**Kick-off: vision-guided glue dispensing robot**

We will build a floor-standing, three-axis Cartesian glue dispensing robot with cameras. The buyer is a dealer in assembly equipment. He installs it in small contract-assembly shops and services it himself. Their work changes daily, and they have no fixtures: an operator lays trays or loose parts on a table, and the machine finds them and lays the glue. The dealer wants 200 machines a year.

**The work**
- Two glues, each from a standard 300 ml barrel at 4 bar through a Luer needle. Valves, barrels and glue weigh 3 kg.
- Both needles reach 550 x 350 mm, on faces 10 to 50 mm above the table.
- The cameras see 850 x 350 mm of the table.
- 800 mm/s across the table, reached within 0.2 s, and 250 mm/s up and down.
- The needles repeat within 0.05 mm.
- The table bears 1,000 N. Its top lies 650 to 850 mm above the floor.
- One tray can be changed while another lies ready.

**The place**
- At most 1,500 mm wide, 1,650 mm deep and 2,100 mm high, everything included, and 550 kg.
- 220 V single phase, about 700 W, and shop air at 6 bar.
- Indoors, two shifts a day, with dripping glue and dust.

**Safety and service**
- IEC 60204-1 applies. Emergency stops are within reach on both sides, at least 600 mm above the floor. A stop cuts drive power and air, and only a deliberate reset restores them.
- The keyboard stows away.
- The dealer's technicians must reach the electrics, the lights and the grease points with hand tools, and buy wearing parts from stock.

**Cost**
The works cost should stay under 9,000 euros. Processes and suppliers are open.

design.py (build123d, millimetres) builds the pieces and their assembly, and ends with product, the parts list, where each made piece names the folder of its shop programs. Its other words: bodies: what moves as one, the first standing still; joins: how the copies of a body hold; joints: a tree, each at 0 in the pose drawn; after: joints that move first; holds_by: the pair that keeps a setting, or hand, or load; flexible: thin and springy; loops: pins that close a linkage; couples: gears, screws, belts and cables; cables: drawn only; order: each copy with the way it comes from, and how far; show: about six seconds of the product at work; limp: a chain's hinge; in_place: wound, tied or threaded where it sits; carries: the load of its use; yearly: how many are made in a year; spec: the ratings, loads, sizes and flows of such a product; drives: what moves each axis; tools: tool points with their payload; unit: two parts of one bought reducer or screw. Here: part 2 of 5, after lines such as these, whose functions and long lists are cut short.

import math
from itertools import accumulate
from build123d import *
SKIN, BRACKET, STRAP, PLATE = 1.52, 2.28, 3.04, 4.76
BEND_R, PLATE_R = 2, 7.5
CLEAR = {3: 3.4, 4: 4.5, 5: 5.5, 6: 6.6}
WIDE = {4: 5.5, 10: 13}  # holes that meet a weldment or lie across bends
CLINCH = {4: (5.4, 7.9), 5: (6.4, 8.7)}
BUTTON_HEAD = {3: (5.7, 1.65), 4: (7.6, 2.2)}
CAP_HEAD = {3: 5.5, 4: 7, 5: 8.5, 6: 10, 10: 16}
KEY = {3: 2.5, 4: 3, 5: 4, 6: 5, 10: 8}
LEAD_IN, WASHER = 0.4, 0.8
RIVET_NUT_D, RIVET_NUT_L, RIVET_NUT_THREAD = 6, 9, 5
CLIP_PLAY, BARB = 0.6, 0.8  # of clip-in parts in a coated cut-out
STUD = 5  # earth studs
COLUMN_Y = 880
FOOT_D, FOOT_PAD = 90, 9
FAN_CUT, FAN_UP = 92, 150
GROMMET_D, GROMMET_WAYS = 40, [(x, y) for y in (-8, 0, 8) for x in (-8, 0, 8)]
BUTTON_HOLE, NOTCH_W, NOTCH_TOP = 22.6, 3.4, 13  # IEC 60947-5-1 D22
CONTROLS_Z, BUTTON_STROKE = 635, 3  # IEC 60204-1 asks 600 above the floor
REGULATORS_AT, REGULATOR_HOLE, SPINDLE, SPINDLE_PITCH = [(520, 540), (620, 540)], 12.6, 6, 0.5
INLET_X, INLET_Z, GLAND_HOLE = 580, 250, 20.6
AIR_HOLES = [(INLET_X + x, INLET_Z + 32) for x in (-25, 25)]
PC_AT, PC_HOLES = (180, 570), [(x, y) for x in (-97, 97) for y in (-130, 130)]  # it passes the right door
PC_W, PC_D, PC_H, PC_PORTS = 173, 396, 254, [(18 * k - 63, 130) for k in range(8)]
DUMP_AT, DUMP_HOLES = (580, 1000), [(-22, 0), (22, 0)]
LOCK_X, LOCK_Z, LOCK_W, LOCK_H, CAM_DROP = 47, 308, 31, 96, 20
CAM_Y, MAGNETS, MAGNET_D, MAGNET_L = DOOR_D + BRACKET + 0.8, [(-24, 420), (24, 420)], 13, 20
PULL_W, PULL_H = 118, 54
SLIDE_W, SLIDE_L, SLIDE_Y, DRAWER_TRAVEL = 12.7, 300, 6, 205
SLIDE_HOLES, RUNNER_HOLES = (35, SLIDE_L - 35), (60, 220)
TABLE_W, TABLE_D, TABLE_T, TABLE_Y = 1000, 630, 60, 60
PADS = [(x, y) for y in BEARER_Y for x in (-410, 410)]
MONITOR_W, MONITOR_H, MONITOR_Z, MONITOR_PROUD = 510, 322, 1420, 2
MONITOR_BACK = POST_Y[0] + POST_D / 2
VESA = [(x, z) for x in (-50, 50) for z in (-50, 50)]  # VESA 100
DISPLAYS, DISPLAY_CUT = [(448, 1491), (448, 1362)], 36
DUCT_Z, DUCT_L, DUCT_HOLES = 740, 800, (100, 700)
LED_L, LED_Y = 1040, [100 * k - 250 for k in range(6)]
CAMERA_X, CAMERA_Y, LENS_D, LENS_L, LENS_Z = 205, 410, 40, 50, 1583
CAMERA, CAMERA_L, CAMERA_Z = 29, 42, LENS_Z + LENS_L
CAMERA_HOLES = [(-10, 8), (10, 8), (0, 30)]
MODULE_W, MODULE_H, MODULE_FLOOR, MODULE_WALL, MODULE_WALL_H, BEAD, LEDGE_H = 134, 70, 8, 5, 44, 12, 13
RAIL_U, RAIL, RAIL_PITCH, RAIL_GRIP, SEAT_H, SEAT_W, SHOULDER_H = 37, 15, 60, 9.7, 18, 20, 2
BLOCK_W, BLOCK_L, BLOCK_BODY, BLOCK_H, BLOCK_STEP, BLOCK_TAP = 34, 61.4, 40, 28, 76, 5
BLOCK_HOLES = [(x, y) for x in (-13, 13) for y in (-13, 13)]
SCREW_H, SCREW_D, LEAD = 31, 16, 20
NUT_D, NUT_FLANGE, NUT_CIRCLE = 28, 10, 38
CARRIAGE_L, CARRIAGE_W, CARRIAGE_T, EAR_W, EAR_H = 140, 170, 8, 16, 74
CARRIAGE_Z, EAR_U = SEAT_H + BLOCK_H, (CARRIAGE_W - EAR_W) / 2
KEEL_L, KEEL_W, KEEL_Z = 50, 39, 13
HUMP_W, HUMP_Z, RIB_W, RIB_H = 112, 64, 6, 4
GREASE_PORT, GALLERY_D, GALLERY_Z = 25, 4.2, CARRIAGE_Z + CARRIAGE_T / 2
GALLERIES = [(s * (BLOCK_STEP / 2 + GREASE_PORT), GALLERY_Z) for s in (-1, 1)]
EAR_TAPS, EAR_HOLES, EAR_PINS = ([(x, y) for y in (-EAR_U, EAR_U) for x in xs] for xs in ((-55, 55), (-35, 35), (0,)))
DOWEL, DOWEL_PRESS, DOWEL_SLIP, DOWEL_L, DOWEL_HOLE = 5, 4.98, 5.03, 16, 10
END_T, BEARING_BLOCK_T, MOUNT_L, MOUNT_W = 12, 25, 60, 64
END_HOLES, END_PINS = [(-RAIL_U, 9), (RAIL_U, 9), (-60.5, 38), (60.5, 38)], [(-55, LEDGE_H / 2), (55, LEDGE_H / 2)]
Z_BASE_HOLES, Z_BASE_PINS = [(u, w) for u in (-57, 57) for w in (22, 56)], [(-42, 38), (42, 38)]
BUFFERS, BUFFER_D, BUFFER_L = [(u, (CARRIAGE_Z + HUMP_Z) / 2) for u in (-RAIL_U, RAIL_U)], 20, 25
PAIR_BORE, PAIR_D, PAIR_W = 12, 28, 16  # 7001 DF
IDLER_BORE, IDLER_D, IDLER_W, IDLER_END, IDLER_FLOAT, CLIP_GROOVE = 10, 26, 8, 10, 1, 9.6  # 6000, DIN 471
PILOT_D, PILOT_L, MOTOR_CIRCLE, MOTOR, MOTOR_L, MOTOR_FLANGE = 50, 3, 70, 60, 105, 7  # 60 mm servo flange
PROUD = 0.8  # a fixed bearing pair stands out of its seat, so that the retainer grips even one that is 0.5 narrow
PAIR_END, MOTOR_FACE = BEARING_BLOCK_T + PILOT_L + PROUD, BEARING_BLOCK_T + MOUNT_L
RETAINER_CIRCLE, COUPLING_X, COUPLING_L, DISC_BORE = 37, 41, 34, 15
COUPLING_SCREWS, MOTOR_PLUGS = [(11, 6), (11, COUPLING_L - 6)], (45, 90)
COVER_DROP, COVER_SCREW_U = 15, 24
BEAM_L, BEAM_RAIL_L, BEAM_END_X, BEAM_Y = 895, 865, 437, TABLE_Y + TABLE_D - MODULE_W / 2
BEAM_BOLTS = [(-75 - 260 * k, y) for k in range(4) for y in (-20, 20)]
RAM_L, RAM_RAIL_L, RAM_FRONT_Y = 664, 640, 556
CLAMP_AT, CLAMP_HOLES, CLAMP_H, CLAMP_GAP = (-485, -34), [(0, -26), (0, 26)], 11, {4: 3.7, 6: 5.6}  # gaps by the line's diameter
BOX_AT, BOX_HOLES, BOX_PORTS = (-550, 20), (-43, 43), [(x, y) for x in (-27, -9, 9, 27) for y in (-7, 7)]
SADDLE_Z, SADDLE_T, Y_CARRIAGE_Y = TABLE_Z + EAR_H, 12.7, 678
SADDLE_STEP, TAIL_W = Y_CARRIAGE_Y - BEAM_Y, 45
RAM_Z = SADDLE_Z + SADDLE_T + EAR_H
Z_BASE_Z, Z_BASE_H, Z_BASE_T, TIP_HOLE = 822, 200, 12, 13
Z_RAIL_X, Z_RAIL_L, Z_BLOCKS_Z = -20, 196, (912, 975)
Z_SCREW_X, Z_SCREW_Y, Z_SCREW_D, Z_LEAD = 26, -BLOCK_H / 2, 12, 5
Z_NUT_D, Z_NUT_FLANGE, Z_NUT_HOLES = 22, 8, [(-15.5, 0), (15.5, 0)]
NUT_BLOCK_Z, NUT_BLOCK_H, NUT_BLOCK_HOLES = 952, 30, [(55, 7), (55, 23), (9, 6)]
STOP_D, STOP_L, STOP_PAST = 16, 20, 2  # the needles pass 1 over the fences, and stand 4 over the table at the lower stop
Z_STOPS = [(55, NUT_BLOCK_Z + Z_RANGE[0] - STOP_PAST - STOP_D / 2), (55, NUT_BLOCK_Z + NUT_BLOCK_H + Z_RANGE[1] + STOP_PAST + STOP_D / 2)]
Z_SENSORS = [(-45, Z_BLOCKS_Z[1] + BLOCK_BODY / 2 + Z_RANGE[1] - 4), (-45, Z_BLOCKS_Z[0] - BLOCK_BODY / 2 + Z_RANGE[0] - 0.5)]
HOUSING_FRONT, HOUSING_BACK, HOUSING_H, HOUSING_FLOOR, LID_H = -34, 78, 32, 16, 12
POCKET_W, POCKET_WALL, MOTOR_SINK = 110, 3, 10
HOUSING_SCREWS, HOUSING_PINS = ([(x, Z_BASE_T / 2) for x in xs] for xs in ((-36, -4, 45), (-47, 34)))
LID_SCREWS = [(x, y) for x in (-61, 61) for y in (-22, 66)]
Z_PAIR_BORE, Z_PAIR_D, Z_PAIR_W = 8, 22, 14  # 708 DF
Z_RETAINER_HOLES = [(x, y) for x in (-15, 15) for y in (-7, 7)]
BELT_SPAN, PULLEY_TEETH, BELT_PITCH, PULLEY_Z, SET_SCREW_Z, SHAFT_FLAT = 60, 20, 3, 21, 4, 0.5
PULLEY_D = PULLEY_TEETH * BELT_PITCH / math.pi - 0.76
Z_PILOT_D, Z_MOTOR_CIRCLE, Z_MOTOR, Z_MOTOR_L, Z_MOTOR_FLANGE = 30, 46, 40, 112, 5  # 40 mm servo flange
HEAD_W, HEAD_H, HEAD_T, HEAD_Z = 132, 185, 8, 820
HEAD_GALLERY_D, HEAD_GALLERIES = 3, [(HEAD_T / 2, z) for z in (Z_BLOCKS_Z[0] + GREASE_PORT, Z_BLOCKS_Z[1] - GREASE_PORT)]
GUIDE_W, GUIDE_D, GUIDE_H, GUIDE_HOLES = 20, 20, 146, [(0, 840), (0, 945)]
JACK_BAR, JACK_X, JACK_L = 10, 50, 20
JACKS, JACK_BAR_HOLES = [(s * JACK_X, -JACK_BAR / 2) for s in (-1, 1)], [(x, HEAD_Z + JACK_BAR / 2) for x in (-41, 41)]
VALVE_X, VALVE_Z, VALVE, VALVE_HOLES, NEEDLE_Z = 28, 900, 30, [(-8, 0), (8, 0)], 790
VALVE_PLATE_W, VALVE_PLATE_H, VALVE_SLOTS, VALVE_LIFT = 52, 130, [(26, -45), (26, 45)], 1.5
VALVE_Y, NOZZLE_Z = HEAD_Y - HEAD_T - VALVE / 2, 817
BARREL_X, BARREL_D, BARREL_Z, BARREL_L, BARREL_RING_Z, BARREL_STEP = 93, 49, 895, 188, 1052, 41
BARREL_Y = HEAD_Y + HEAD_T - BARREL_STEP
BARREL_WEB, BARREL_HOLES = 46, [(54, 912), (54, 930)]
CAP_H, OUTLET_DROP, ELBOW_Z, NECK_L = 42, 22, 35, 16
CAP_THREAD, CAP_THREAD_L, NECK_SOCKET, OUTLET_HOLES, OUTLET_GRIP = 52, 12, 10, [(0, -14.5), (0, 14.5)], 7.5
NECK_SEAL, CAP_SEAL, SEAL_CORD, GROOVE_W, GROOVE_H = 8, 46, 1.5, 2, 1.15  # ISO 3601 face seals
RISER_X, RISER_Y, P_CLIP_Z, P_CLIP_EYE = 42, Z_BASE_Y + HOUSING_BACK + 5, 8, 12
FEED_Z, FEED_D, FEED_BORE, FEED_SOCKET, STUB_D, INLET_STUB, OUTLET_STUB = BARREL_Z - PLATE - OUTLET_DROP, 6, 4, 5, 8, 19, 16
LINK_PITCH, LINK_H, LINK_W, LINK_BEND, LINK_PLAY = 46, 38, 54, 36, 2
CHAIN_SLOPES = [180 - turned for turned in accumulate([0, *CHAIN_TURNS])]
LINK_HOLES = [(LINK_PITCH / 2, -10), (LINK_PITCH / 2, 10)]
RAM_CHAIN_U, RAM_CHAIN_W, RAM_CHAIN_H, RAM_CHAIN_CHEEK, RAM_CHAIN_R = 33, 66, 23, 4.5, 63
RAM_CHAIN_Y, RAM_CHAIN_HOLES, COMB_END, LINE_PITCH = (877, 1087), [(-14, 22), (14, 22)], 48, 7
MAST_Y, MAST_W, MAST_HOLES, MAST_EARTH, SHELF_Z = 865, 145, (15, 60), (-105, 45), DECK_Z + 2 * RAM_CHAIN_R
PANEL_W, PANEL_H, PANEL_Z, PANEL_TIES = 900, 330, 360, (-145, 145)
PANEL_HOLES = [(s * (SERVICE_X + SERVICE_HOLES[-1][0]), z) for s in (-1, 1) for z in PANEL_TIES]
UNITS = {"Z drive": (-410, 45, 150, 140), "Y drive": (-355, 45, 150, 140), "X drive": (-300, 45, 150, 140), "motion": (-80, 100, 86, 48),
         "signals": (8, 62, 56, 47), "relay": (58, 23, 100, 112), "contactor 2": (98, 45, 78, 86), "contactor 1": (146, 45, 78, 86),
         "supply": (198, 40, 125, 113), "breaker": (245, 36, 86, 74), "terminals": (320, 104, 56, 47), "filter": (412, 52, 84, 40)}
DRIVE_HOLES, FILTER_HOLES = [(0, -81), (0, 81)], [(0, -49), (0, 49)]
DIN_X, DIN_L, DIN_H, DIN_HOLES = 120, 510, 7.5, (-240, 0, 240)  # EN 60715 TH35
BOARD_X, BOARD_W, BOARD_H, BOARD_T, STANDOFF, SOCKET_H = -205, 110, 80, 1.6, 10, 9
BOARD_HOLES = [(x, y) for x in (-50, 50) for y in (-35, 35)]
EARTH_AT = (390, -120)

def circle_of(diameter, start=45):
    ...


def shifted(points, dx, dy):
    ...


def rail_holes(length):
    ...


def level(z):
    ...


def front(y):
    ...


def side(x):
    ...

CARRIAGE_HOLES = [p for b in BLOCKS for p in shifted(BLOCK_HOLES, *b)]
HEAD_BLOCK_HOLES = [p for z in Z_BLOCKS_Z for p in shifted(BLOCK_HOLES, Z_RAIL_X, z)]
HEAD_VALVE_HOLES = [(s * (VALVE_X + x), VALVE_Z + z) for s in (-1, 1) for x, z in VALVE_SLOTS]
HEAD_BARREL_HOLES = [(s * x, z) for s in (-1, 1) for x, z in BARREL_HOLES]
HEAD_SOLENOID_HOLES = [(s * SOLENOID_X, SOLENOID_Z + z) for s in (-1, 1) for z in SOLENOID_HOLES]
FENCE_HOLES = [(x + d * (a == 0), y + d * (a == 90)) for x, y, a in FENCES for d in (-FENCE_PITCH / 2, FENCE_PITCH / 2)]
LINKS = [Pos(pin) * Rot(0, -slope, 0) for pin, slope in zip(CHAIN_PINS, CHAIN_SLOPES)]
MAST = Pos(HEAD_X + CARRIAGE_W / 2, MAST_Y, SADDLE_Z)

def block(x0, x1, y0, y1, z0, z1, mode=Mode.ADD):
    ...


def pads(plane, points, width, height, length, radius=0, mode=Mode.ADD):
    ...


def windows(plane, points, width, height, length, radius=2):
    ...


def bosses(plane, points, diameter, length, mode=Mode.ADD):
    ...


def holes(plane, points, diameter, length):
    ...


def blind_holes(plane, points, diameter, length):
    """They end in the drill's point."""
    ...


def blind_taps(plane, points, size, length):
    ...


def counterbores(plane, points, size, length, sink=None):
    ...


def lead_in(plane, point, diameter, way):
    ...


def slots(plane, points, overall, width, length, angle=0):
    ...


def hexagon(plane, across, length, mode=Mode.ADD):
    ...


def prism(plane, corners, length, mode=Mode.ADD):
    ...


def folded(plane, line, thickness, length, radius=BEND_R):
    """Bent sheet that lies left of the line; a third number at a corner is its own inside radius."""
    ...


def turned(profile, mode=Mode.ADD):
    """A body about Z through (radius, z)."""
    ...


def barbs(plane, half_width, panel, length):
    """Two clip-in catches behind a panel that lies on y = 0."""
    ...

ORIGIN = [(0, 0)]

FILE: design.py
def make_carriage():
    """On X the saddle is screwed into the ears' threads; on Y screws pass through the ears into the saddle, their heads sunk so that the sensors pass.
    The master rail's blocks lie against the keel and a rib, and a gallery leads grease from the ear's side to each block."""
    x, y, top, rib = CARRIAGE_L / 2, CARRIAGE_W / 2, CARRIAGE_Z + CARRIAGE_T, BLOCK_W / 2 - RAIL_U
    with BuildPart() as part:
        block(-x, x, -y, y, CARRIAGE_Z, EAR_H)
        block(-x, x, EAR_W - y, y - EAR_W, top, EAR_H, Mode.SUBTRACT)
        block(-x, x, -HUMP_W / 2, HUMP_W / 2, top, HUMP_Z)
        block(-x, KEEL_L - x, rib, rib + KEEL_W, KEEL_Z, CARRIAGE_Z)
        block((BLOCK_STEP - BLOCK_BODY) / 2, (BLOCK_STEP + BLOCK_BODY) / 2, rib, rib + RIB_W, CARRIAGE_Z - RIB_H, CARRIAGE_Z)
        holes(side(-x), [(0, SCREW_H)], NUT_D + 0.2, KEEL_L)
        blind_taps(side(-x), shifted(circle_of(NUT_CIRCLE), 0, SCREW_H), 5, 12)
        counterbores(level(HUMP_Z), CARRIAGE_HOLES, 4, CARRIAGE_Z - HUMP_Z, HUMP_Z - top)
        counterbores(level(CARRIAGE_Z), EAR_HOLES, 5, EAR_H - CARRIAGE_Z)
        blind_taps(level(EAR_H), EAR_TAPS, 5, -11)
        holes(level(EAR_H), EAR_PINS, DOWEL_PRESS, CARRIAGE_Z - EAR_H)
        for s in (-1, 1):
            holes(front(s * y), GALLERIES, 5, s * 7)
            blind_holes(front(s * y), GALLERIES, GALLERY_D, s * (y - RAIL_U + 1))
            holes(level(CARRIAGE_Z), [(along, s * RAIL_U) for along, _ in GALLERIES], 2, CARRIAGE_T / 2)
    return part.part


def end_block(thickness):
    """Both ends of a module share this outline, its four screws, its two dowels and the cover's two screws."""
    edge, top = MODULE_W / 2, MODULE_H - SKIN
    prism(side(0), [(-edge, 0), (edge, 0), (edge, MODULE_WALL_H), (edge - 7, top), (7 - edge, top), (-edge, MODULE_WALL_H)], thickness)
    counterbores(side(thickness), END_HOLES, 5, -thickness)
    holes(side(0), END_PINS, DOWEL_PRESS, thickness)
    blind_taps(level(top), [(thickness / 2, -COVER_SCREW_U), (thickness / 2, COVER_SCREW_U)], 4, -8)


def make_end_plate():
    with BuildPart() as part:
        end_block(-END_T)
        holes(side(-END_T), [(0, SCREW_H)], IDLER_D, END_T - IDLER_END + IDLER_W + IDLER_FLOAT)
        holes(side(0), [(0, SCREW_H)], IDLER_D - 4, -END_T)
        lead_in(side(-END_T), (0, SCREW_H), IDLER_D, 1)
        holes(side(0), Z_BASE_HOLES + BUFFERS, 5, -END_T)
        holes(side(0), Z_BASE_PINS, DOWEL_PRESS, -END_T)
    return part.part


def make_bearing_block():
    face = BEARING_BLOCK_T + PILOT_L
    with BuildPart() as part:
        end_block(BEARING_BLOCK_T)
        bosses(side(BEARING_BLOCK_T), [(0, SCREW_H)], PILOT_D - 0.08, PILOT_L)
        holes(side(PAIR_END), [(0, SCREW_H)], PAIR_D, -PAIR_W)
        lead_in(side(face), (0, SCREW_H), PAIR_D, -1)
        holes(side(0), [(0, SCREW_H)], PAIR_D - 5, face)
        blind_taps(side(face), shifted(circle_of(RETAINER_CIRCLE, 0), 0, SCREW_H), 3, -7)
        blind_taps(side(BEARING_BLOCK_T), shifted(circle_of(MOTOR_CIRCLE), 0, SCREW_H), 5, -9.5)
        blind_taps(side(0), BUFFERS, 5, 10)
    return part.part


def make_bearing_retainer():
    with BuildPart() as part:
        bosses(Plane.XY, ORIGIN, PILOT_D - 3, STRAP)
        holes(Plane.XY, ORIGIN, PAIR_D - 4, STRAP)
        holes(Plane.XY, circle_of(RETAINER_CIRCLE, 0), CLEAR[3], STRAP)
    return part.part


def make_motor_mount():
    """One bore takes the pilots of the bearing block and of the motor; the coupling is tightened through the side hole, and the cover slides off over the top."""
    with BuildPart() as part:
        pads(side(0), [(0, (MODULE_H - 1) / 2)], MOUNT_W, MODULE_H - 3, MOUNT_L)
        holes(side(0), [(0, SCREW_H)], PILOT_D, MOUNT_L)
        holes(side(0), shifted(circle_of(MOTOR_CIRCLE), 0, SCREW_H), CLEAR[6], MOUNT_L)
        holes(front(0), [(COUPLING_X + COUPLING_SCREWS[1][1] - BEARING_BLOCK_T, SCREW_H + COUPLING_SCREWS[1][0])], 10, -MOUNT_W / 2)
        lead_in(side(0), (0, SCREW_H), PILOT_D, 1)
        lead_in(side(MOUNT_L), (0, SCREW_H), PILOT_D, -1)
    return part.part


def cover_holes(length):
    return [(x, y) for x in (BEARING_BLOCK_T / 2, -length - END_T / 2) for y in (-COVER_SCREW_U, COVER_SCREW_U)]


def make_x_cover(length=BEAM_L):
    edge = MODULE_W / 2
    with BuildPart() as part:
        folded(side(BEARING_BLOCK_T), [(edge, -COVER_DROP), (edge, 0), (-edge, 0), (-edge, -COVER_DROP)], SKIN, -(length + END_T + BEARING_BLOCK_T))
        holes(Plane.XY, cover_holes(length), WIDE[4], -SKIN)
    return part.part


def make_y_cover():
    return make_x_cover(RAM_L)


def make_saddle():
    """Squares the Y carriage to the X carriage by four dowels; its tail carries the chain mast"""
    x, rear, tail = CARRIAGE_W / 2, SADDLE_STEP + CARRIAGE_L / 2, MAST_Y + MAST_HOLES[1] + 15 - BEAM_Y
    with BuildPart() as part:
        prism(Plane.XY, [(-x, -x, 12), (x, -x, 12), (x, tail, 4), (x - TAIL_W, tail, 4), (x - TAIL_W, rear, 30), (-x, rear, 12)], SADDLE_T)
        counterbores(level(SADDLE_T), EAR_TAPS, 5, -SADDLE_T)
        holes(Plane.XY, [(u, SADDLE_STEP + s) for s, u in EAR_HOLES], 5, SADDLE_T)
        holes(Plane.XY, EAR_PINS + [(u, SADDLE_STEP + s) for s, u in EAR_PINS], DOWEL_SLIP, SADDLE_T)
        blind_taps(side(x), [(MAST_Y - BEAM_Y + y, SADDLE_T / 2) for y in MAST_HOLES], 5, -13)
    return part.part


def make_chain_mast():
    """A shelf over the ram for the X chain's moving end and the ram chain's fixed end"""
    seat = Plane(MAST.inverse() * LINKS[-1] * Pos(0, 0, -LINK_H / 2))
    tip, shelf = seat.from_local_coords((14, 0)), SHELF_Z - SADDLE_Z
    knee = tip.X + (shelf - tip.Z) / math.tan(math.radians(CHAIN_SLOPES[-1]))
    with BuildPart() as part:
        folded(front(0), [(PLATE, -2), (PLATE, shelf), (knee, shelf), (tip.X, tip.Z)], PLATE, -MAST_W, PLATE_R)
        holes(side(0), [(y, SADDLE_T / 2) for y in MAST_HOLES], CLEAR[5], PLATE)
        holes(level(shelf), shifted(RAM_CHAIN_HOLES, RAM_CHAIN_U - CARRIAGE_W / 2, RAM_CHAIN_Y[0] - MAST_Y), 4, -PLATE)
        holes(level(shelf), [MAST_EARTH], STUD, -PLATE)
        holes(seat, LINK_HOLES, 4, -PLATE)
    return part.part


def make_cable_clamp():
    """A bridge over the lines that lie still on the ram: one step grips the air tubes, and the other the cables"""
    with BuildPart() as part:
        pads(Plane.XY, ORIGIN, 16, 64, CLAMP_H)
        for reach, gap in ((-21, CLAMP_GAP[4]), (21, CLAMP_GAP[6])):
            block(-8, 8, 0, reach, 0, gap, Mode.SUBTRACT)
        holes(Plane.XY, CLAMP_HOLES, CLEAR[4], CLAMP_H)
    return part.part


# ---------------------------------------------------------------- Z unit and head


def make_z_base():
    """Dowels square it to the ram and carry the belt housing; the rail lies against a shoulder, and a hole leaves the Y screw's floating end free."""
    face, shoulder = Plane(front(0).location * Pos(0, -Z_BASE_Z)), Z_RAIL_X - RAIL / 2
    with BuildPart() as part:
        block(-MODULE_W / 2, MODULE_W / 2, 0, Z_BASE_T, 0, Z_BASE_H)
        block(shoulder - RIB_W, shoulder, -SHOULDER_H, 0, 5, Z_BASE_H - 5)
        holes(front(0), [(Z_RAIL_X, Z_BASE_H / 2 + z) for z in rail_holes(Z_RAIL_L)], 4, -Z_BASE_T)
        counterbores(face, [(u, RAM_Z - w) for u, w in Z_BASE_HOLES], 5, -Z_BASE_T)
        holes(face, [(u, RAM_Z - w) for u, w in Z_BASE_PINS], DOWEL_SLIP, -Z_BASE_T)
        holes(face, [(0, RAM_Z - SCREW_H)], TIP_HOLE, -Z_BASE_T)
        holes(face, Z_STOPS, 8, -Z_BASE_T)
        blind_taps(face, Z_SENSORS, 3, -7)
        blind_taps(level(Z_BASE_H), HOUSING_SCREWS, 5, -11)
        blind_holes(level(Z_BASE_H), HOUSING_PINS, DOWEL_SLIP, -DOWEL_HOLE)
    return part.part


def belt_room(plane, length):
    windows(plane, [(0, (HOUSING_FRONT + HOUSING_BACK) / 2)], POCKET_W, HOUSING_BACK - HOUSING_FRONT - 2 * POCKET_WALL, length, 6)


def make_belt_housing():
    """The motor slides in slots to tension the belt; a key reaches both pulleys' set screws through the right wall."""
    motor = [(Z_SCREW_X, Z_SCREW_Y + BELT_SPAN)]
    with BuildPart() as part:
        block(-MODULE_W / 2, MODULE_W / 2, HOUSING_FRONT, HOUSING_BACK, 0, HOUSING_H)
        belt_room(level(HOUSING_FLOOR), HOUSING_H)
        holes(Plane.XY, [(Z_SCREW_X, Z_SCREW_Y)], Z_PAIR_D, Z_PAIR_W - PROUD)
        lead_in(Plane.XY, (Z_SCREW_X, Z_SCREW_Y), Z_PAIR_D, 1)
        holes(Plane.XY, [(Z_SCREW_X, Z_SCREW_Y)], Z_PAIR_D - 4, HOUSING_FLOOR)
        windows(Plane.XY, motor, Z_MOTOR + 5, Z_MOTOR + 9, MOTOR_SINK, 6)
        slots(Plane.XY, motor, Z_PILOT_D + 4.4, Z_PILOT_D + 0.4, HOUSING_FLOOR, 90)
        slots(Plane.XY, shifted(circle_of(Z_MOTOR_CIRCLE), *motor[0]), CLEAR[4] + 4, CLEAR[4], HOUSING_FLOOR, 90)
        holes(Plane.XY, HOUSING_SCREWS, CLEAR[5], HOUSING_FLOOR)
        holes(Plane.XY, HOUSING_PINS, DOWEL_PRESS, HOUSING_FLOOR)
        holes(side(MODULE_W / 2), [(Z_SCREW_Y + y, PULLEY_Z + SET_SCREW_Z) for y in (0, BELT_SPAN)], CLEAR[5], (POCKET_W - MODULE_W) / 2)
        holes(Plane.XY, shifted(Z_RETAINER_HOLES, Z_SCREW_X, Z_SCREW_Y), 3, HOUSING_FLOOR)
        blind_taps(level(HOUSING_H), LID_SCREWS, 4, -10)
        blind_taps(front(HOUSING_BACK), [(s * (RISER_X + P_CLIP_EYE), P_CLIP_Z) for s in (-1, 1)], 4, 8)
    return part.part


def make_belt_lid():
    with BuildPart() as part:
        block(-MODULE_W / 2, MODULE_W / 2, HOUSING_FRONT, HOUSING_BACK, 0, LID_H)
        belt_room(Plane.XY, LID_H - 4)
        counterbores(level(LID_H), LID_SCREWS, 4, -LID_H)
    return part.part


def make_z_retainer():
    with BuildPart() as part:
        pads(Plane.XY, ORIGIN, 42, 26, PLATE, 4)
        holes(Plane.XY, ORIGIN, Z_PAIR_D - 4, PLATE)
        holes(Plane.XY, Z_RETAINER_HOLES, CLEAR[3], PLATE)
    return part.part


def make_nut_block():
    with BuildPart() as part:
        block(3 - Z_SCREW_X, 62 - Z_SCREW_X, Z_SCREW_Y, -Z_SCREW_Y - 1, 0, NUT_BLOCK_H)
        holes(Plane.XY, ORIGIN, Z_NUT_D + 0.2, NUT_BLOCK_H)
        blind_taps(level(NUT_BLOCK_H), Z_NUT_HOLES, 4, -10)
        blind_taps(front(Z_SCREW_Y), shifted(NUT_BLOCK_HOLES, -Z_SCREW_X, 0), 4, -10)
    return part.part


def make_head_plate():
    face = Plane(front(0).location * Pos(0, -HEAD_Z))
    with BuildPart() as part:
        pads(front(0), [(0, HEAD_H / 2)], HEAD_W, HEAD_H, -HEAD_T, 4)
        counterbores(face, HEAD_BLOCK_HOLES + shifted(NUT_BLOCK_HOLES, 0, NUT_BLOCK_Z) + HEAD_BARREL_HOLES, 4, -HEAD_T)
        holes(face, HEAD_VALVE_HOLES + GUIDE_HOLES + JACK_BAR_HOLES, 4, -HEAD_T)
        holes(face, HEAD_SOLENOID_HOLES, 3, -HEAD_T)
        holes(side(-HEAD_W / 2), shifted(HEAD_GALLERIES, 0, -HEAD_Z), 5, 7)
        blind_holes(side(-HEAD_W / 2), shifted(HEAD_GALLERIES, 0, -HEAD_Z), HEAD_GALLERY_D, HEAD_W / 2 + Z_RAIL_X + 1)
        holes(front(HEAD_T), [(Z_RAIL_X, z - HEAD_Z) for _, z in HEAD_GALLERIES], 2, HEAD_T / 2)
    return part.part


def make_guide_bar():
    """Both valve plates slide along it, so that the needles stay upright while they are levelled."""
    with BuildPart() as part:
        block(-GUIDE_W / 2, GUIDE_W / 2, -GUIDE_D, 0, JACK_BAR + 0.5, GUIDE_H)
        counterbores(front(-GUIDE_D), shifted(GUIDE_HOLES, 0, -HEAD_Z), 4, -GUIDE_D, GUIDE_D - 9)
    return part.part


def make_jack_bar():
    """Each valve plate stands on a locked jack screw, so that its needle comes back to the same height after cleaning"""
    with BuildPart() as part:
        block(-JACK_X - 8, JACK_X + 8, -JACK_BAR, 0, 0, JACK_BAR)
        holes(Plane.XY, JACKS, 4, JACK_BAR)
        holes(front(0), shifted(JACK_BAR_HOLES, 0, -HEAD_Z), CLEAR[4], JACK_BAR)
    return part.part


def make_valve_plate():
    with BuildPart() as part:
        pads(front(0), [((GUIDE_W + VALVE_PLATE_W) / 2 - VALVE_X, 0)], VALVE_PLATE_W, VALVE_PLATE_H, HEAD_T, 3)
        counterbores(front(0), VALVE_HOLES, 4, HEAD_T)
        slots(front(0), VALVE_SLOTS, 4 + 2 * VALVE_LIFT, 5, HEAD_T, 90)
    return part.part


def make_right_barrel_bracket():
    """The outlet fitting stays screwed under the seat; the barrel unscrews from it and lifts out through the ring."""
    x, top, tab = BARREL_WEB / 2, BARREL_RING_Z - BARREL_Z, BARREL_HOLES[0][0] - 9 - BARREL_X
    with BuildPart() as part:
        folded(side(-x), [(0, top - PLATE), (BARREL_STEP, top - PLATE), (BARREL_STEP, 0), (0, 0)], PLATE, BARREL_WEB, PLATE_R)
        bosses(level(top), ORIGIN, BARREL_D + 15, -PLATE)
        bosses(Plane.XY, ORIGIN, BARREL_WEB, -PLATE)
        block(tab, -x, BARREL_STEP, BARREL_STEP + PLATE, BARREL_HOLES[0][1] - 7 - BARREL_Z, BARREL_HOLES[1][1] + 12 - BARREL_Z)
        holes(level(top), ORIGIN, BARREL_D + 0.8, -PLATE)
        holes(Plane.XY, ORIGIN, 14.8, -PLATE)
        holes(Plane.XY, OUTLET_HOLES, 3, -PLATE)
        holes(front(BARREL_STEP), shifted(BARREL_HOLES, -BARREL_X, -BARREL_Z), 4, -PLATE)
    return part.part


def make_left_barrel_bracket():
    right = make_right_barrel_bracket()
    with BuildPart() as part:
        mirror(right, Plane.YZ)
    return part.part


# ---------------------------------------------------------------- Electrics

UNIT_HOLES = [*(p for axis in "XYZ" for p in shifted(DRIVE_HOLES, UNITS[f"{axis} drive"][0], 0)), *shifted(FILTER_HOLES, UNITS["filter"][0], 0)]


def make_electrical_plate():
    with BuildPart() as part:
        pads(Plane.XY, ORIGIN, PANEL_W, PANEL_H, -BRACKET, 5)
        holes(Plane.XY, PANEL_HOLES, WIDE[4], -BRACKET)
        holes(Plane.XY, UNIT_HOLES + [(DIN_X + x, 0) for x in DIN_HOLES], CLINCH[4][0], -BRACKET)
        holes(Plane.XY, shifted(BOARD_HOLES, BOARD_X, 0), 4.2, -BRACKET)
        holes(Plane.XY, [EARTH_AT], STUD, -BRACKET)
    return part.part


def make_output_board():
    with BuildPart() as part:
        pads(Plane.XY, ORIGIN, BOARD_W, BOARD_H, BOARD_T)
        holes(Plane.XY, BOARD_HOLES, 3.2, BOARD_T)
    return part.part


# ---------------------------------------------------------------- Standard fasteners


def make_cap_screw(size, length):
    head = CAP_HEAD[size] / 2
    with BuildPart() as part:
        turned([(0, -length), (size / 2, -length), (size / 2, 0), (head, 0), (head, size), (0, size)])
        hexagon(level(size), KEY[size], -size / 2, Mode.SUBTRACT)
    return part.part


def make_button_screw(size, length):
    head, height = BUTTON_HEAD[size]
    with BuildPart() as part:
        turned([(0, -length), (size / 2, -length), (size / 2, 0), (head / 2, 0), (head / 2, 0.3), (size / 2, height), (0, height)])
        hexagon(level(height), KEY[size] - 0.5, -height / 2, Mode.SUBTRACT)
    return part.part


def make_set_screw(size, length):
    with BuildPart() as part:
        bosses(Plane.XY, ORIGIN, size, -length)
        hexagon(Plane.XY, size / 2, -2, Mode.SUBTRACT)
    return part.part


def make_nut(size, across, height):
    with BuildPart() as part:
        hexagon(Plane.XY, across, height)
        holes(Plane.XY, ORIGIN, size, height)
    return part.part


def make_ring(bore, outside, height):
    with BuildPart() as part:
        bosses(Plane.XY, ORIGIN, outside, height)
        holes(Plane.XY, ORIGIN, bore, height)
    return part.part


def make_o_ring(bore):
    with BuildPart() as part:
        Torus((bore + SEAL_CORD) / 2, SEAL_CORD / 2)
    return part.part


def make_grease_nipple():
    with BuildPart() as part:
        bosses(Plane.XY, ORIGIN, 5, -5)
        hexagon(Plane.XY, 7, 3)
        turned([(0, 1), (2, 3), (0, 3)], Mode.SUBTRACT)
    return part.part


def make_circlip():
    with BuildPart() as part:
        bosses(Plane.XY, [(0, -0.4)], 12.8, -1)
        pads(Plane.XY, [(0, 5.5)], 6.6, 3.6, -1, 1)
        holes(Plane.XY, ORIGIN, CLIP_GROOVE, -1)
        holes(Plane.XY, [(-1.9, 5.9), (1.9, 5.9)], 1.5, -1)
        block(-0.5, 0.5, 0, 8, -1, 0, Mode.SUBTRACT)
    return part.part


def make_pin(diameter, length):
    with BuildPart() as part:
        bosses(Plane.XY, ORIGIN, diameter, length)
        chamfer(part.edges().filter_by(GeomType.CIRCLE), 0.5)
    return part.part


def make_clinch_nut(size):
    shank, body = (d / 2 for d in CLINCH[size])
    with BuildPart() as part:
        turned([(size / 2, -0.9), (shank, -0.9), (shank, 0), (body, 0), (body, 2), (size / 2, 2)])
    return part.part


def make_rivet_nut():
    r = RIVET_NUT_D / 2
    with BuildPart() as part:
        turned([(2, -RIVET_NUT_L), (r, -RIVET_NUT_L), (r, -LEAD_IN), (r + LEAD_IN, 0), (2, 0)])
        holes(Plane.XY, ORIGIN, 5, RIVET_NUT_THREAD - RIVET_NUT_L)
    return part.part


def make_hinge_screw():
    with BuildPart() as part:
        turned([(0, -6), (2.5, -6), (2.5, 0), (4, 0), (4, 6), (6, 6), (6, 10), (0, 10)])
        hexagon(level(10), 4, -2.5, Mode.SUBTRACT)
    return part.part


# ---------------------------------------------------------------- Bought: desk and column


def make_levelling_foot():
    with BuildPart() as part:
        turned([(0, FOOT_PAD), (FOOT_D / 2, FOOT_PAD), (FOOT_D / 2, 19, 5), (15, 41), (15, 46), (8, 46), (8, 140), (0, 140)])
        hexagon(level(46), 24, 16)
    return part.part


def make_foot_pad():
    with BuildPart() as part:
        turned([(0, 0), (FOOT_D / 2 - 1, 0, 2), (FOOT_D / 2 - 1, FOOT_PAD), (0, FOOT_PAD)])
    return part.part


TABLE_INSERTS = {10: shifted(PADS, 0, -TABLE_Y), 6: shifted(BEAM_BOLTS, BEAM_END_X, BEAM_Y - TABLE_Y), 4: shifted(FENCE_HOLES, 0, -TABLE_Y)}


def make_granite_table():
    with BuildPart() as part:
        block(-TABLE_W / 2, TABLE_W / 2, 0, TABLE_D, -TABLE_T, 0)
        chamfer(part.edges(), 1)
        holes(level(-TABLE_T), TABLE_INSERTS[10], 10, 22)
        holes(Plane.XY, TABLE_INSERTS[6], 6, -15)
        holes(Plane.XY, TABLE_INSERTS[4], 4, -10)
    return part.part


def make_door_lock():
    with BuildPart() as part:
        pads(front(0), ORIGIN, LOCK_W, LOCK_H, 4, 3)
        windows(front(-4), [(0, 16)], 20, 52, -3)
        pads(front(-1), [(0, 16)], 16, 48, 4, 2)
        pads(front(0), ORIGIN, LOCK_W - 6 - CLIP_PLAY, LOCK_H - 8 - CLIP_PLAY, 0.05 - CAM_Y, 1)
        barbs(level(0), LOCK_W / 2 - 3, SKIN, 30)
        holes(front(-4), [(0, -CAM_DROP)], 12.1, -CAM_Y - 4)
    return part.part


def make_lock_barrel():
    with BuildPart() as part:
        bosses(front(-4.05), ORIGIN, 20, 3)
        bosses(front(-4.05), ORIGIN, 12, -CAM_Y - 4.05)
        pads(front(CAM_Y), ORIGIN, 7, 7, -2.8)
        holes(front(CAM_Y + 3), ORIGIN, 4, 10)
        windows(front(-7.05), ORIGIN, 2, 10, -2, 0)
    return part.part


def make_lock_cam():
    with BuildPart() as part:
        pads(front(CAM_Y), [(-13, 0)], 44, 16, -3, 4)
        windows(front(CAM_Y), ORIGIN, 7, 7, -3, 0)
    return part.part


def make_stud_part(diameter, height, stud):
    """A buffer or pot magnet on a threaded stud."""
    with BuildPart() as part:
        turned([(0, -8), (stud / 2, -8), (stud / 2, 0), (diameter / 2, 0), (diameter / 2, height, 1), (0, height)])
    return part.part


def make_drawer_pull():
    with BuildPart() as part:
        pads(front(0), ORIGIN, PULL_W, PULL_H, 3, 6)
        chamfer(part.faces().sort_by(Axis.Y)[0].edges(), 1.5)
        pads(front(0), ORIGIN, PULL_W - 8 - CLIP_PLAY, PULL_H - 10 - CLIP_PLAY, -20, 2)
        barbs(level(-10), PULL_W / 2 - 4, SKIN, 20)
        windows(front(-3), [(0, -5)], PULL_W - 18, PULL_H - 26, -3, 4)
        windows(front(0), ORIGIN, PULL_W - 12, PULL_H - 14, -18, 2)
    return part.part


def make_drawer_slide():
    end = SLIDE_L - 4
    with BuildPart() as part:
        block(2, SLIDE_W, 0, SLIDE_L, -17.5, 17.5)
        block(2, 4, 0, end, -11, 11, Mode.SUBTRACT)
        block(4, 8.2, 0, end, -16, 16, Mode.SUBTRACT)
        block(8.2, 10, end - 8 - DRAWER_TRAVEL, end, 8, 14, Mode.SUBTRACT)
        holes(side(SLIDE_W), [(y, 0) for y in SLIDE_HOLES], 4, -4.5)
    return part.part


def make_drawer_runner():
    end = SLIDE_L - 4
    with BuildPart() as part:
        block(0, 4.1, 0, end, -10.5, 10.5)
        block(4.1, 8.1, 0, end, -15.9, 15.9)
        block(8.1, 9.8, end - 8, end, 8.5, 13.5)
        holes(side(0), [(y, 0) for y in RUNNER_HOLES], 4, 8.1)
    return part.part


def make_keyboard():
    with BuildPart() as part:
        pads(Plane.XY, ORIGIN, 400, 140, 14, 6)
        pads(level(14), [(19 * i - 180, 22 * j - 44) for i in range(14) for j in range(5)], 16, 18, 4)
        windows(level(14), [(140, 0)], 90, 100, -1)
    return part.part


def make_filter_fan():
    with BuildPart() as part:
        pads(front(0), ORIGIN, 116, 116, 8, 5)
        pads(front(0), ORIGIN, FAN_CUT - CLIP_PLAY, FAN_CUT - CLIP_PLAY, -40, 1)
        barbs(level(-15), FAN_CUT / 2, SKIN, 30)
        holes(front(-4), ORIGIN, 86, -44)
        windows(front(-8), [(0, 10 * k - 35) for k in range(8)], 90, 6, -5, 1)
        bosses(front(-5), ORIGIN, 33, -45)
    return part.part


def make_grommet():
    """The thin membrane that shuts each way, or closes round its line, is left out"""
    r = GROMMET_D / 2
    with BuildPart() as part:
        turned([(0, -SKIN - 2), (r + 3, -SKIN - 2), (r + 3, -SKIN), (r, -SKIN), (r, 0), (r + 3, 0), (r + 3, 2), (0, 2)])
        holes(level(2), GROMMET_WAYS, 6, -SKIN - 4)
    return part.part


def make_gland():
    with BuildPart() as part:
        turned([(4.1, -9), (10, -9), (10, 0), (11, 0), (11, 24, 5), (4.1, 24)])
        hexagon(Plane.XY, 24, 5)
        holes(Plane.XY, ORIGIN, 8.2, 5)
    return part.part


def button_stem():
    floor = -7 - BUTTON_STROKE
    turned([(0, -50), (10, -50), (10, -12), (11, -12), (11, 0), (14.5, 0), (14.5, 8), (4.05, 8), (4.05, -4), (6.1, -4), (6.1, floor), (0, floor)])


def plunger():
    turned([(0, -7), (6, -7), (6, -4), (4, -4), (4, 8 + BUTTON_STROKE), (0, 8 + BUTTON_STROKE)])


def make_push_button():
    with BuildPart() as part:
        button_stem()
    return part.part


def make_button_cap():
    with BuildPart() as part:
        plunger()
        bosses(level(8 + BUTTON_STROKE), ORIGIN, 22, 3)
    return part.part


def make_stop_mushroom():
    with BuildPart() as part:
        plunger()
        turned([(0, 8 + BUTTON_STROKE), (10, 8 + BUTTON_STROKE), (10, 18), (20, 18), (20, 30, 7), (0, 30)])
    return part.part


def make_main_switch():
    """A lug in the panel's notch keeps it from turning."""
    with BuildPart() as part:
        pads(Plane.XY, ORIGIN, 64, 64, 6, 5)
        holes(Plane.XY, ORIGIN, 20, 6)
        button_stem()
        block(0.2 - NOTCH_W / 2, NOTCH_W / 2 - 0.2, 10, NOTCH_TOP - 0.3, -1.4, 0)
    return part.part


def make_switch_handle():
    with BuildPart() as part:
        plunger()
        bosses(level(8), ORIGIN, 48, 8)
        pads(level(16), ORIGIN, 46, 12, 16, 3)
    return part.part


def make_regulator():
    with BuildPart() as part:
        pads(level(-SKIN), ORIGIN, 36, 36, -45, 4)
        bosses(level(-SKIN), ORIGIN, 12, 10)
        holes(level(10 - SKIN), ORIGIN, SPINDLE, -20)
        bosses(level(-SKIN - 45), [(-11, 0), (0, 0), (11, 0)], 9, -8)
    return part.part

def make_regulator_knob():
    """Its spindle screws into the regulator's bonnet and loads the spring there."""
    with BuildPart() as part:
        turned([(0, -4), (SPINDLE / 2, -4), (SPINDLE / 2, 15), (14, 15), (14, 30, 3), (0, 30)])
    return part.part


def make_air_unit():
    with BuildPart() as part:
        turned([(0, -100), (19, -100, 12), (19, -20), (14, -20), (14, 60, 3), (0, 60)])
        block(-20, 20, -20, 20, -20, 20)
        bosses(side(20), ORIGIN, 38, 14)
        bosses(front(20), ORIGIN, 12, -22)
        block(-14, 14, -60, 0, 20, 23)
        pads(front(-60), [(0, 32)], 70, 24, -2, 2)
        holes(front(-60), shifted(AIR_HOLES, -INLET_X, -INLET_Z), WIDE[4], -2)
    return part.part


def make_dump_valve():
    with BuildPart() as part:
        pads(Plane.XY, ORIGIN, 56, 60, 4, 3)
        pads(level(4), ORIGIN, 30, 60, 40, 2)
        bosses(level(44), [(0, 12 * k - 24) for k in range(5)], 10, 8)
        holes(Plane.XY, DUMP_HOLES, CLEAR[4], 4)
    return part.part


def make_computer():
    with BuildPart() as part:
        pads(Plane.XY, ORIGIN, PC_W + 40, 300, 2, 4)
        pads(Plane.XY, ORIGIN, PC_W, PC_D, PC_H, 3)
        windows(front(-PC_D / 2), [(0, 30 + 14 * k) for k in range(8)], 120, 6, -2)
        pads(front(PC_D / 2), PC_PORTS, 14, 18, -8)
        holes(Plane.XY, PC_HOLES, WIDE[4], 2)
    return part.part


def make_servo_drive():
    _, width, height, depth = UNITS["X drive"]
    with BuildPart() as part:
        pads(Plane.XY, ORIGIN, width, height + 24, 4, 3)
        pads(Plane.XY, ORIGIN, width, height - 16, depth, 2)
        pads(front(height / 2), [(-10, 58), (11, 70)], 14, 48, height, 1)  # plugs: motor, encoder and pulses
        pads(front(height / 2), [(-10, 103), (11, 108)], 14, 24, height, 1)  # plugs: mains and brake resistor
        windows(level(depth), [(0, 55)], 32, 14, -1)
        windows(side(width / 2), [(12 * k - 54, 45) for k in range(10)], 6, 60, -6, 1)
        holes(Plane.XY, DRIVE_HOLES, WIDE[4], 4)
    return part.part


def make_mains_filter():
    _, width, height, depth = UNITS["filter"]
    with BuildPart() as part:
        pads(Plane.XY, ORIGIN, 30, height + 26, 2, 3)
        pads(Plane.XY, ORIGIN, width, height, depth, 4)
        holes(Plane.XY, FILTER_HOLES, WIDE[4], 2)
    return part.part


def make_din_rail():
    with BuildPart() as part:
        folded(side(-DIN_L / 2), [(-17.5, DIN_H - 1), (-13.5, DIN_H - 1), (-13.5, 0), (13.5, 0), (13.5, DIN_H - 1), (17.5, DIN_H - 1)], 1, DIN_L, 0.5)
        holes(Plane.XY, [(x, 0) for x in DIN_HOLES], WIDE[4], 1)
    return part.part


def make_din_unit(name):
    _, width, height, depth = UNITS[name]
    with BuildPart() as part:
        block(-width / 2, width / 2, -height / 2, height / 2, 3, depth - 10)
        block(-width / 2, width / 2, -22, 22, 3, depth)
        prism(side(-width / 2), [(-18, 3), (18, 3), (17, DIN_H - 1), (17.6, DIN_H - 1), (17.6, DIN_H), (-17.6, DIN_H), (-17.6, DIN_H - 1), (-17, DIN_H - 1)], width, Mode.SUBTRACT)
    return part.part


def make_wiring_duct():
    with BuildPart() as part:
        block(0, 50, -20, 20, 0, DUCT_L)
        block(2, 50, -18.5, 18.5, 0, DUCT_L, Mode.SUBTRACT)
        windows(front(20), [(26, z) for z in range(16, DUCT_L, 16)], 30, 7, 40, 0)
        holes(side(0), [(0, z) for z in DUCT_HOLES], WIDE[4], 2)
    return part.part


def make_monitor():
    with BuildPart() as part:
        pads(front(0), ORIGIN, MONITOR_W, MONITOR_H, -30, 2)
        pads(front(30), ORIGIN, 300, 220, COLUMN_Y - MONITOR_PROUD + 30 - MONITOR_BACK, 10)
        windows(front(0), ORIGIN, 474, 296, -1.5, 1)
        holes(front(MONITOR_BACK - COLUMN_Y + MONITOR_PROUD), VESA, 4, 10)
    return part.part


def make_pressure_display():
    with BuildPart() as part:
        pads(front(0), ORIGIN, 42, 42, 4, 3)
        pads(front(0), ORIGIN, DISPLAY_CUT - CLIP_PLAY, DISPLAY_CUT - CLIP_PLAY, -28, 1)
        barbs(level(-6), DISPLAY_CUT / 2, SKIN, 12)
        windows(front(-4), [(0, 3)], 28, 22, -1, 1)
        bosses(front(-4), [(x, -14) for x in (-9, 0, 9)], 5, 1)
    return part.part


def make_display_window():
    with BuildPart() as part:
        pads(front(-4), [(0, 3)], 28, 22, -1, 1)
    return part.part


def make_camera():
    """Its base, which is parallel to the sensor's long side, faces +x."""
    with BuildPart() as part:
        pads(Plane.XY, ORIGIN, CAMERA, CAMERA, CAMERA_L, 2)
        pads(level(CAMERA_L), ORIGIN, 16, 10, 8)
        holes(Plane.XY, ORIGIN, 25.4, 5.5)  # C-mount
        holes(side(CAMERA / 2), CAMERA_HOLES, 3, -4.5)
    return part.part


def make_lens():
    r = LENS_D / 2
    with BuildPart() as part:
        turned([(0, 3), (r - 3, 3), (r - 2, 0), (r, 0), (r, 8), (r - 1.5, 8), (r - 1.5, 12), (r, 12), (r, 34), (15, 38), (15, LENS_L), (12.7, LENS_L), (12.7, LENS_L + 4), (0, LENS_L + 4)])
    return part.part


def make_led_bar():
    with BuildPart() as part:
        block(-LED_L / 2, LED_L / 2, -7, 7, -1.5, 0)
        pads(level(-1.5), [(x, 0) for x in range(20 - LED_L // 2, LED_L // 2, 40)], 5, 5, -1.5)
    return part.part


# ---------------------------------------------------------------- Bought: axes and head


def make_guide_rail(length):
    half = [(RAIL / 2, 0), (RAIL / 2, 7), (RAIL / 2 - 2, 9), (RAIL / 2, 11), (RAIL / 2, RAIL)]
    with BuildPart() as part:
        prism(side(-length / 2), half + [(-y, z) for y, z in half[::-1]], length)
        holes(Plane.XY, [(x, 0) for x in rail_holes(length)], CLEAR[4], RAIL)
        holes(level(RAIL_GRIP), [(x, 0) for x in rail_holes(length)], 7.5, RAIL)
    return part.part


def make_guide_block():
    y = RAIL / 2 + 0.02
    half = [(y, 0), (y, 7), (y - 2, 9), (y, 11), (y, RAIL + 0.02)]
    with BuildPart() as part:
        block(-BLOCK_L / 2, BLOCK_L / 2, 0.5 - BLOCK_W / 2, BLOCK_W / 2 - 0.5, 4.3, BLOCK_H - 1)
        block(-BLOCK_BODY / 2, BLOCK_BODY / 2, -BLOCK_W / 2, BLOCK_W / 2, 4.3, BLOCK_H)
        bosses(level(BLOCK_H), [(-GREASE_PORT, 0), (GREASE_PORT, 0)], 6, -1)  # the end caps' top grease ports with their seals
        holes(level(BLOCK_H), [(-GREASE_PORT, 0), (GREASE_PORT, 0)], 2.5, -3)
        prism(side(-BLOCK_L / 2), half + [(-u, z) for u, z in half[::-1]], BLOCK_L, Mode.SUBTRACT)
        holes(level(BLOCK_H), BLOCK_HOLES, 4, -BLOCK_TAP)
    return part.part


def make_ball_screw(length):
    """Along Z, with its ends machined by the supplier."""
    r, seat, tip, end = SCREW_D / 2, PAIR_END - PAIR_W, COUPLING_X + 12, -length - IDLER_END
    with BuildPart() as part:
        turned([(0, end - 1.7), (IDLER_BORE / 2, end - 1.7), (IDLER_BORE / 2, end + IDLER_W), (7, end + IDLER_W), (7, 2 - length), (r, 2 - length), (r, seat),
                (PAIR_BORE / 2, seat), (PAIR_BORE / 2, COUPLING_X - 1), (5, COUPLING_X - 1), (5, tip), (0, tip)])
        turned([(CLIP_GROOVE / 2, end - 1.1), (r, end - 1.1), (r, end), (CLIP_GROOVE / 2, end)], Mode.SUBTRACT)
    return part.part


def make_ball_nut():
    """The grease elbow on its flange faces the module's side slot."""
    with BuildPart() as part:
        bosses(Plane.XY, ORIGIN, 48, -NUT_FLANGE)
        pads(Plane.XY, ORIGIN, 48, 40, -NUT_FLANGE, mode=Mode.INTERSECT)
        bosses(Plane.XY, ORIGIN, NUT_D, 47)
        block(-25, -19, -3, GALLERY_Z - SCREW_H + 3, -8, -2)
        holes(side(-25), [(GALLERY_Z - SCREW_H, -5)], 3, 2)
        holes(level(47), ORIGIN, SCREW_D + 0.1, -47 - NUT_FLANGE)
        holes(Plane.XY, circle_of(NUT_CIRCLE), CLEAR[5], -NUT_FLANGE)
    return part.part


def make_locknut(size, across, height):
    """Its nose bears on the inner ring only."""
    with BuildPart() as part:
        bosses(Plane.XY, ORIGIN, size + 4, 2.5)
        hexagon(level(2.5), across, height - 2.5)
        holes(Plane.XY, ORIGIN, size, height)
    return part.part


def make_coupling():
    """The motor's shaft reaches past its hub, and stands free inside the discs and their spacer."""
    with BuildPart() as part:
        turned([(5, 0), (16, 0), (16, 12), (12, 12), (12, 22), (16, 22), (16, COUPLING_L), (7, COUPLING_L), (7, 22), (DISC_BORE / 2, 22), (DISC_BORE / 2, 12), (5, 12)])
        windows(front(0), [(0, z) for _, z in COUPLING_SCREWS], 1, 12, -16, 0)
        holes(side(0), COUPLING_SCREWS, 3, -16)
        holes(side(0), COUPLING_SCREWS, CLEAR[3], 4)
        holes(side(4), COUPLING_SCREWS, 6, 12)
    return part.part


def make_servo_motor():
    with BuildPart() as part:
        pads(Plane.XY, ORIGIN, MOTOR, MOTOR, MOTOR_L, 3)
        windows(level(MOTOR_FLANGE), circle_of(MOTOR_CIRCLE + 10), 19, 19, MOTOR_L, 4)
        bosses(Plane.XY, ORIGIN, PILOT_D - 0.04, -PILOT_L)
        pads(side(MOTOR / 2), [(0, z) for z in MOTOR_PLUGS], 16, 20, 12, 2)
        holes(level(-PILOT_L), ORIGIN, 14.1, 90)
        holes(level(12), ORIGIN, 32.6, 56)
        holes(Plane.XY, circle_of(MOTOR_CIRCLE), CLEAR[5], MOTOR_FLANGE)
    return part.part


def make_servo_rotor():
    with BuildPart() as part:
        turned([(0, -30), (7, -30), (7, 12.1), (16, 12.1), (16, 67.9), (7, 67.9), (7, 85), (0, 85)])
    return part.part


def make_limit_sensor():
    """Its screw is the origin; it looks along +y."""
    with BuildPart() as part:
        block(-6, 6, -20, 7, 0, 7)
        holes(Plane.XY, ORIGIN, 3.2, 7)
    return part.part


def make_junction_box():
    with BuildPart() as part:
        pads(Plane.XY, ORIGIN, 98, 30, 4, 4)
        pads(Plane.XY, ORIGIN, 74, 30, 18, 2)
        bosses(level(18), BOX_PORTS, 9, 6)
        holes(Plane.XY, [(x, 0) for x in BOX_HOLES], CLEAR[4], 4)
    return part.part


def make_stop_bolt():
    with BuildPart() as part:
        turned([(0, -11), (4, -11), (4, 0), (6, 0), (6, STOP_L), (0, STOP_L)])
        hexagon(level(STOP_L), 6, -5, Mode.SUBTRACT)
    return part.part


def make_p_clip():
    with BuildPart() as part:
        bosses(level(-5), ORIGIN, 10, 10)
        block(1, P_CLIP_EYE + 5, -5, -3, -5, 5)
        holes(level(-5), ORIGIN, 8.4, 10)
        holes(front(-3), [(P_CLIP_EYE, 0)], CLEAR[4], 2)
    return part.part


def make_z_ball_screw():
    with BuildPart() as part:
        turned([(0, -145), (Z_SCREW_D / 2, -145), (Z_SCREW_D / 2, -PROUD), (Z_PAIR_BORE / 2, -PROUD), (Z_PAIR_BORE / 2, PULLEY_Z), (3, PULLEY_Z), (3, PULLEY_Z + 15), (0, PULLEY_Z + 15)])
        block(3 - SHAFT_FLAT, 3, -3, 3, PULLEY_Z + 1, PULLEY_Z + 15, Mode.SUBTRACT)
    return part.part


def make_z_ball_nut():
    with BuildPart() as part:
        bosses(Plane.XY, ORIGIN, 40, Z_NUT_FLANGE)
        pads(Plane.XY, ORIGIN, 40, 25, Z_NUT_FLANGE, mode=Mode.INTERSECT)
        bosses(Plane.XY, ORIGIN, Z_NUT_D, -28)
        holes(level(-28), ORIGIN, Z_SCREW_D + 0.1, 28 + Z_NUT_FLANGE)
        holes(Plane.XY, Z_NUT_HOLES, CLEAR[4], Z_NUT_FLANGE)
    return part.part


def make_z_motor():
    with BuildPart() as part:
        pads(Plane.XY, ORIGIN, Z_MOTOR, Z_MOTOR, -Z_MOTOR_L, 3)
        windows(level(-Z_MOTOR_FLANGE), circle_of(Z_MOTOR_CIRCLE + 8), 14, 14, -Z_MOTOR_L, 4)
        bosses(Plane.XY, ORIGIN, Z_PILOT_D, 2.5)
        pads(side(-Z_MOTOR / 2), [(0, -z) for z in MOTOR_PLUGS], 14, 18, -10, 2)
        holes(level(2.5), ORIGIN, 8.1, -98)
        holes(level(-10), ORIGIN, 20.6, -42)
        holes(Plane.XY, circle_of(Z_MOTOR_CIRCLE), CLEAR[4], -Z_MOTOR_FLANGE)
    return part.part


def make_z_rotor():
    with BuildPart() as part:
        turned([(0, -94), (4, -94), (4, -51.9), (10, -51.9), (10, -10.1), (4, -10.1), (4, 25), (0, 25)])
        block(4 - SHAFT_FLAT, 4, -4, 4, 10, 25, Mode.SUBTRACT)
    return part.part


def make_pulley(bore, top_flange):
    r = PULLEY_D / 2
    with BuildPart() as part:
        turned([(0, 0), (11, 0), (11, 7), (r, 7), (r, 17), (0, 17)])
        with Locations((0, 0, 12)):
            with PolarLocations(r - 0.3, PULLEY_TEETH):
                Cylinder(0.9, 10, mode=Mode.SUBTRACT)
        if top_flange:
            bosses(level(17), ORIGIN, 22, 1)
        holes(Plane.XY, ORIGIN, bore, 18)
        holes(side(0), [(0, SET_SCREW_Z)], 3, 11)
    return part.part


def make_belt():
    with BuildPart() as part:
        with BuildSketch():
            with Locations((0, BELT_SPAN / 2)):
                SlotCenterToCenter(BELT_SPAN, PULLEY_D + 2.4, rotation=90)
                SlotCenterToCenter(BELT_SPAN, PULLEY_D + 0.04, rotation=90, mode=Mode.SUBTRACT)
        extrude(amount=9)
    return part.part


def make_chain_link(end=False):
    y, middle = LINK_W / 2, LINK_PITCH / 2
    with BuildPart() as part:
        for s in (-1, 1):
            bosses(front(s * y), ORIGIN, LINK_H, s * 2.8)
            block(0, middle, s * y, s * (y - 2.8), -LINK_H / 2, LINK_H / 2)
            bosses(front(s * (y - 3)), [(LINK_PITCH, 0)], LINK_H, s * 3)
            block(middle, LINK_PITCH, s * (y - 3), s * (y - 6), -LINK_H / 2, LINK_H / 2)
            block(middle - 2.5, middle + 2.5, s * y, s * (y - 6), -LINK_H / 2, LINK_H / 2)
            bosses(front(s * (y - 1)), [(LINK_PITCH, 0)], 12, s * 2)
            holes(front(s * y), ORIGIN, 12.3, s * 3)
        block(middle - 7, middle + 7, 6 - y, y - 6, -LINK_H / 2, 3 - LINK_H / 2)
        if end:
            pads(level(-LINK_H / 2), [(middle, 9 * k - 13.5) for k in range(4)], 38, 5, 3)  # the lines are tied to this comb
            holes(level(-LINK_H / 2), LINK_HOLES, CLEAR[4], 3)
        else:
            block(middle - 7, middle + 7, 6 - y, y - 6, LINK_H / 2 - 3, LINK_H / 2)
    return part.part


def make_ram_chain_end():
    """The chain leaves its pin toward -y; the lines are tied to the comb."""
    x, pin = RAM_CHAIN_W / 2, [(0, RAM_CHAIN_H / 2)]
    with BuildPart() as part:
        block(-x, x, 12, 34, 0, 3)
        pads(Plane.XY, [(LINE_PITCH * (k - 3.5), COMB_END - 8) for k in range(8)], 4, 16, 3)
        for s in (-1, 1):
            block(s * x, s * (x - RAM_CHAIN_CHEEK), 0, 34, 0, RAM_CHAIN_H)
            bosses(side(s * x), pin, RAM_CHAIN_H, -s * RAM_CHAIN_CHEEK)
        holes(side(-x), pin, 7, RAM_CHAIN_W)
        holes(Plane.XY, RAM_CHAIN_HOLES, CLEAR[4], 3)
    return part.part


def seal_groove(bore, z):
    """From z upward; the pressure drives the ring against the groove's outer wall."""
    r = bore / 2 + SEAL_CORD
    turned([(r - GROOVE_W, z), (r, z), (r, z + GROOVE_H), (r - GROOVE_W, z + GROOVE_H)], Mode.SUBTRACT)


def make_barrel():
    r, collar = BARREL_D / 2, BARREL_L - CAP_THREAD_L
    with BuildPart() as part:
        turned([(3, -NECK_L), (7, -NECK_L), (7, 0), (r, 0, 6), (r, collar), (CAP_THREAD / 2, collar), (CAP_THREAD / 2, BARREL_L), (r - 2, BARREL_L), (r - 2, 8), (3, 3)])
    return part.part


def make_barrel_cap():
    r, thread = BARREL_D / 2, CAP_THREAD / 2
    with BuildPart() as part:
        turned([(thread, -CAP_THREAD_L), (thread + 3, -CAP_THREAD_L, 1), (thread + 3, 14, 4), (9, 36), (5, 36), (5, CAP_H), (2, CAP_H), (2, 30), (r - 4, 10), (r - 4, 0), (thread, 0)])
        seal_groove(CAP_SEAL, 0)
    return part.part


def make_piston():
    r = BARREL_D / 2 - 2
    with BuildPart() as part:
        turned([(0, 0), (r, 5), (r, 25), (r - 1.5, 25), (r - 1.5, 7), (0, 2)])
    return part.part


def feed_stub(z, length):
    """A push-in socket for the feed tube."""
    bosses(side(0), [(0, z)], STUB_D, length)
    holes(side(0), [(0, z)], FEED_BORE, length)
    holes(side(length), [(0, z)], FEED_D, -math.copysign(FEED_SOCKET, length))


def make_outlet_fitting():
    with BuildPart() as part:
        turned([(0, -28), (7, -28), (7, -12), (22, -12, 5), (22, 0), (0, 0)])
        hexagon(level(-12), 19, -5)
        feed_stub(-OUTLET_DROP, OUTLET_STUB)
        holes(Plane.XY, ORIGIN, 14, -NECK_SOCKET)
        seal_groove(NECK_SEAL, -NECK_SOCKET - GROOVE_H)
        holes(Plane.XY, OUTLET_HOLES, CLEAR[3], -OUTLET_GRIP)
        holes(level(-OUTLET_GRIP), OUTLET_HOLES, 6.5, OUTLET_GRIP - 12)
        holes(Plane.XY, ORIGIN, 5, -OUTLET_DROP - 2.5)
    return part.part


def make_feed_tube():
    span, offset = BARREL_X - VALVE_X - INLET_STUB - OUTLET_STUB, VALVE_Y - BARREL_Y
    with BuildPart() as part:
        with BuildLine() as path:
            Line((-FEED_SOCKET, 0), (0, 0))
            first = TangentArc((0, 0), (span / 2, offset / 2), tangent=(1, 0))
            TangentArc(first @ 1, (span, offset), tangent=first % 1)
            Line((span, offset), (span + FEED_SOCKET, offset))
        with BuildSketch(side(-FEED_SOCKET)) as wall:
            Circle(FEED_D / 2)
            Circle(FEED_BORE / 2, mode=Mode.SUBTRACT)
        sweep(wall.sketch, path.wire())
    return part.part


def glue_way(hand):
    """Inlet stub, Luer tip and the passage between them."""
    feed, tip = FEED_Z - VALVE_Z, NOZZLE_Z - VALVE_Z
    feed_stub(feed, hand * INLET_STUB)
    bosses(level(tip), ORIGIN, 4, -6)
    holes(level(feed), ORIGIN, 2, tip - 6 - feed)


def make_needle_valve_actuator():
    with BuildPart() as part:
        pads(level(-8), ORIGIN, VALVE, VALVE, 71, 4)
        holes(front(VALVE / 2), VALVE_HOLES, 4, 8)
        holes(level(-8), ORIGIN, 10, 10)
        holes(front(-VALVE / 2), [(0, ELBOW_Z)], 5, -6)
    return part.part
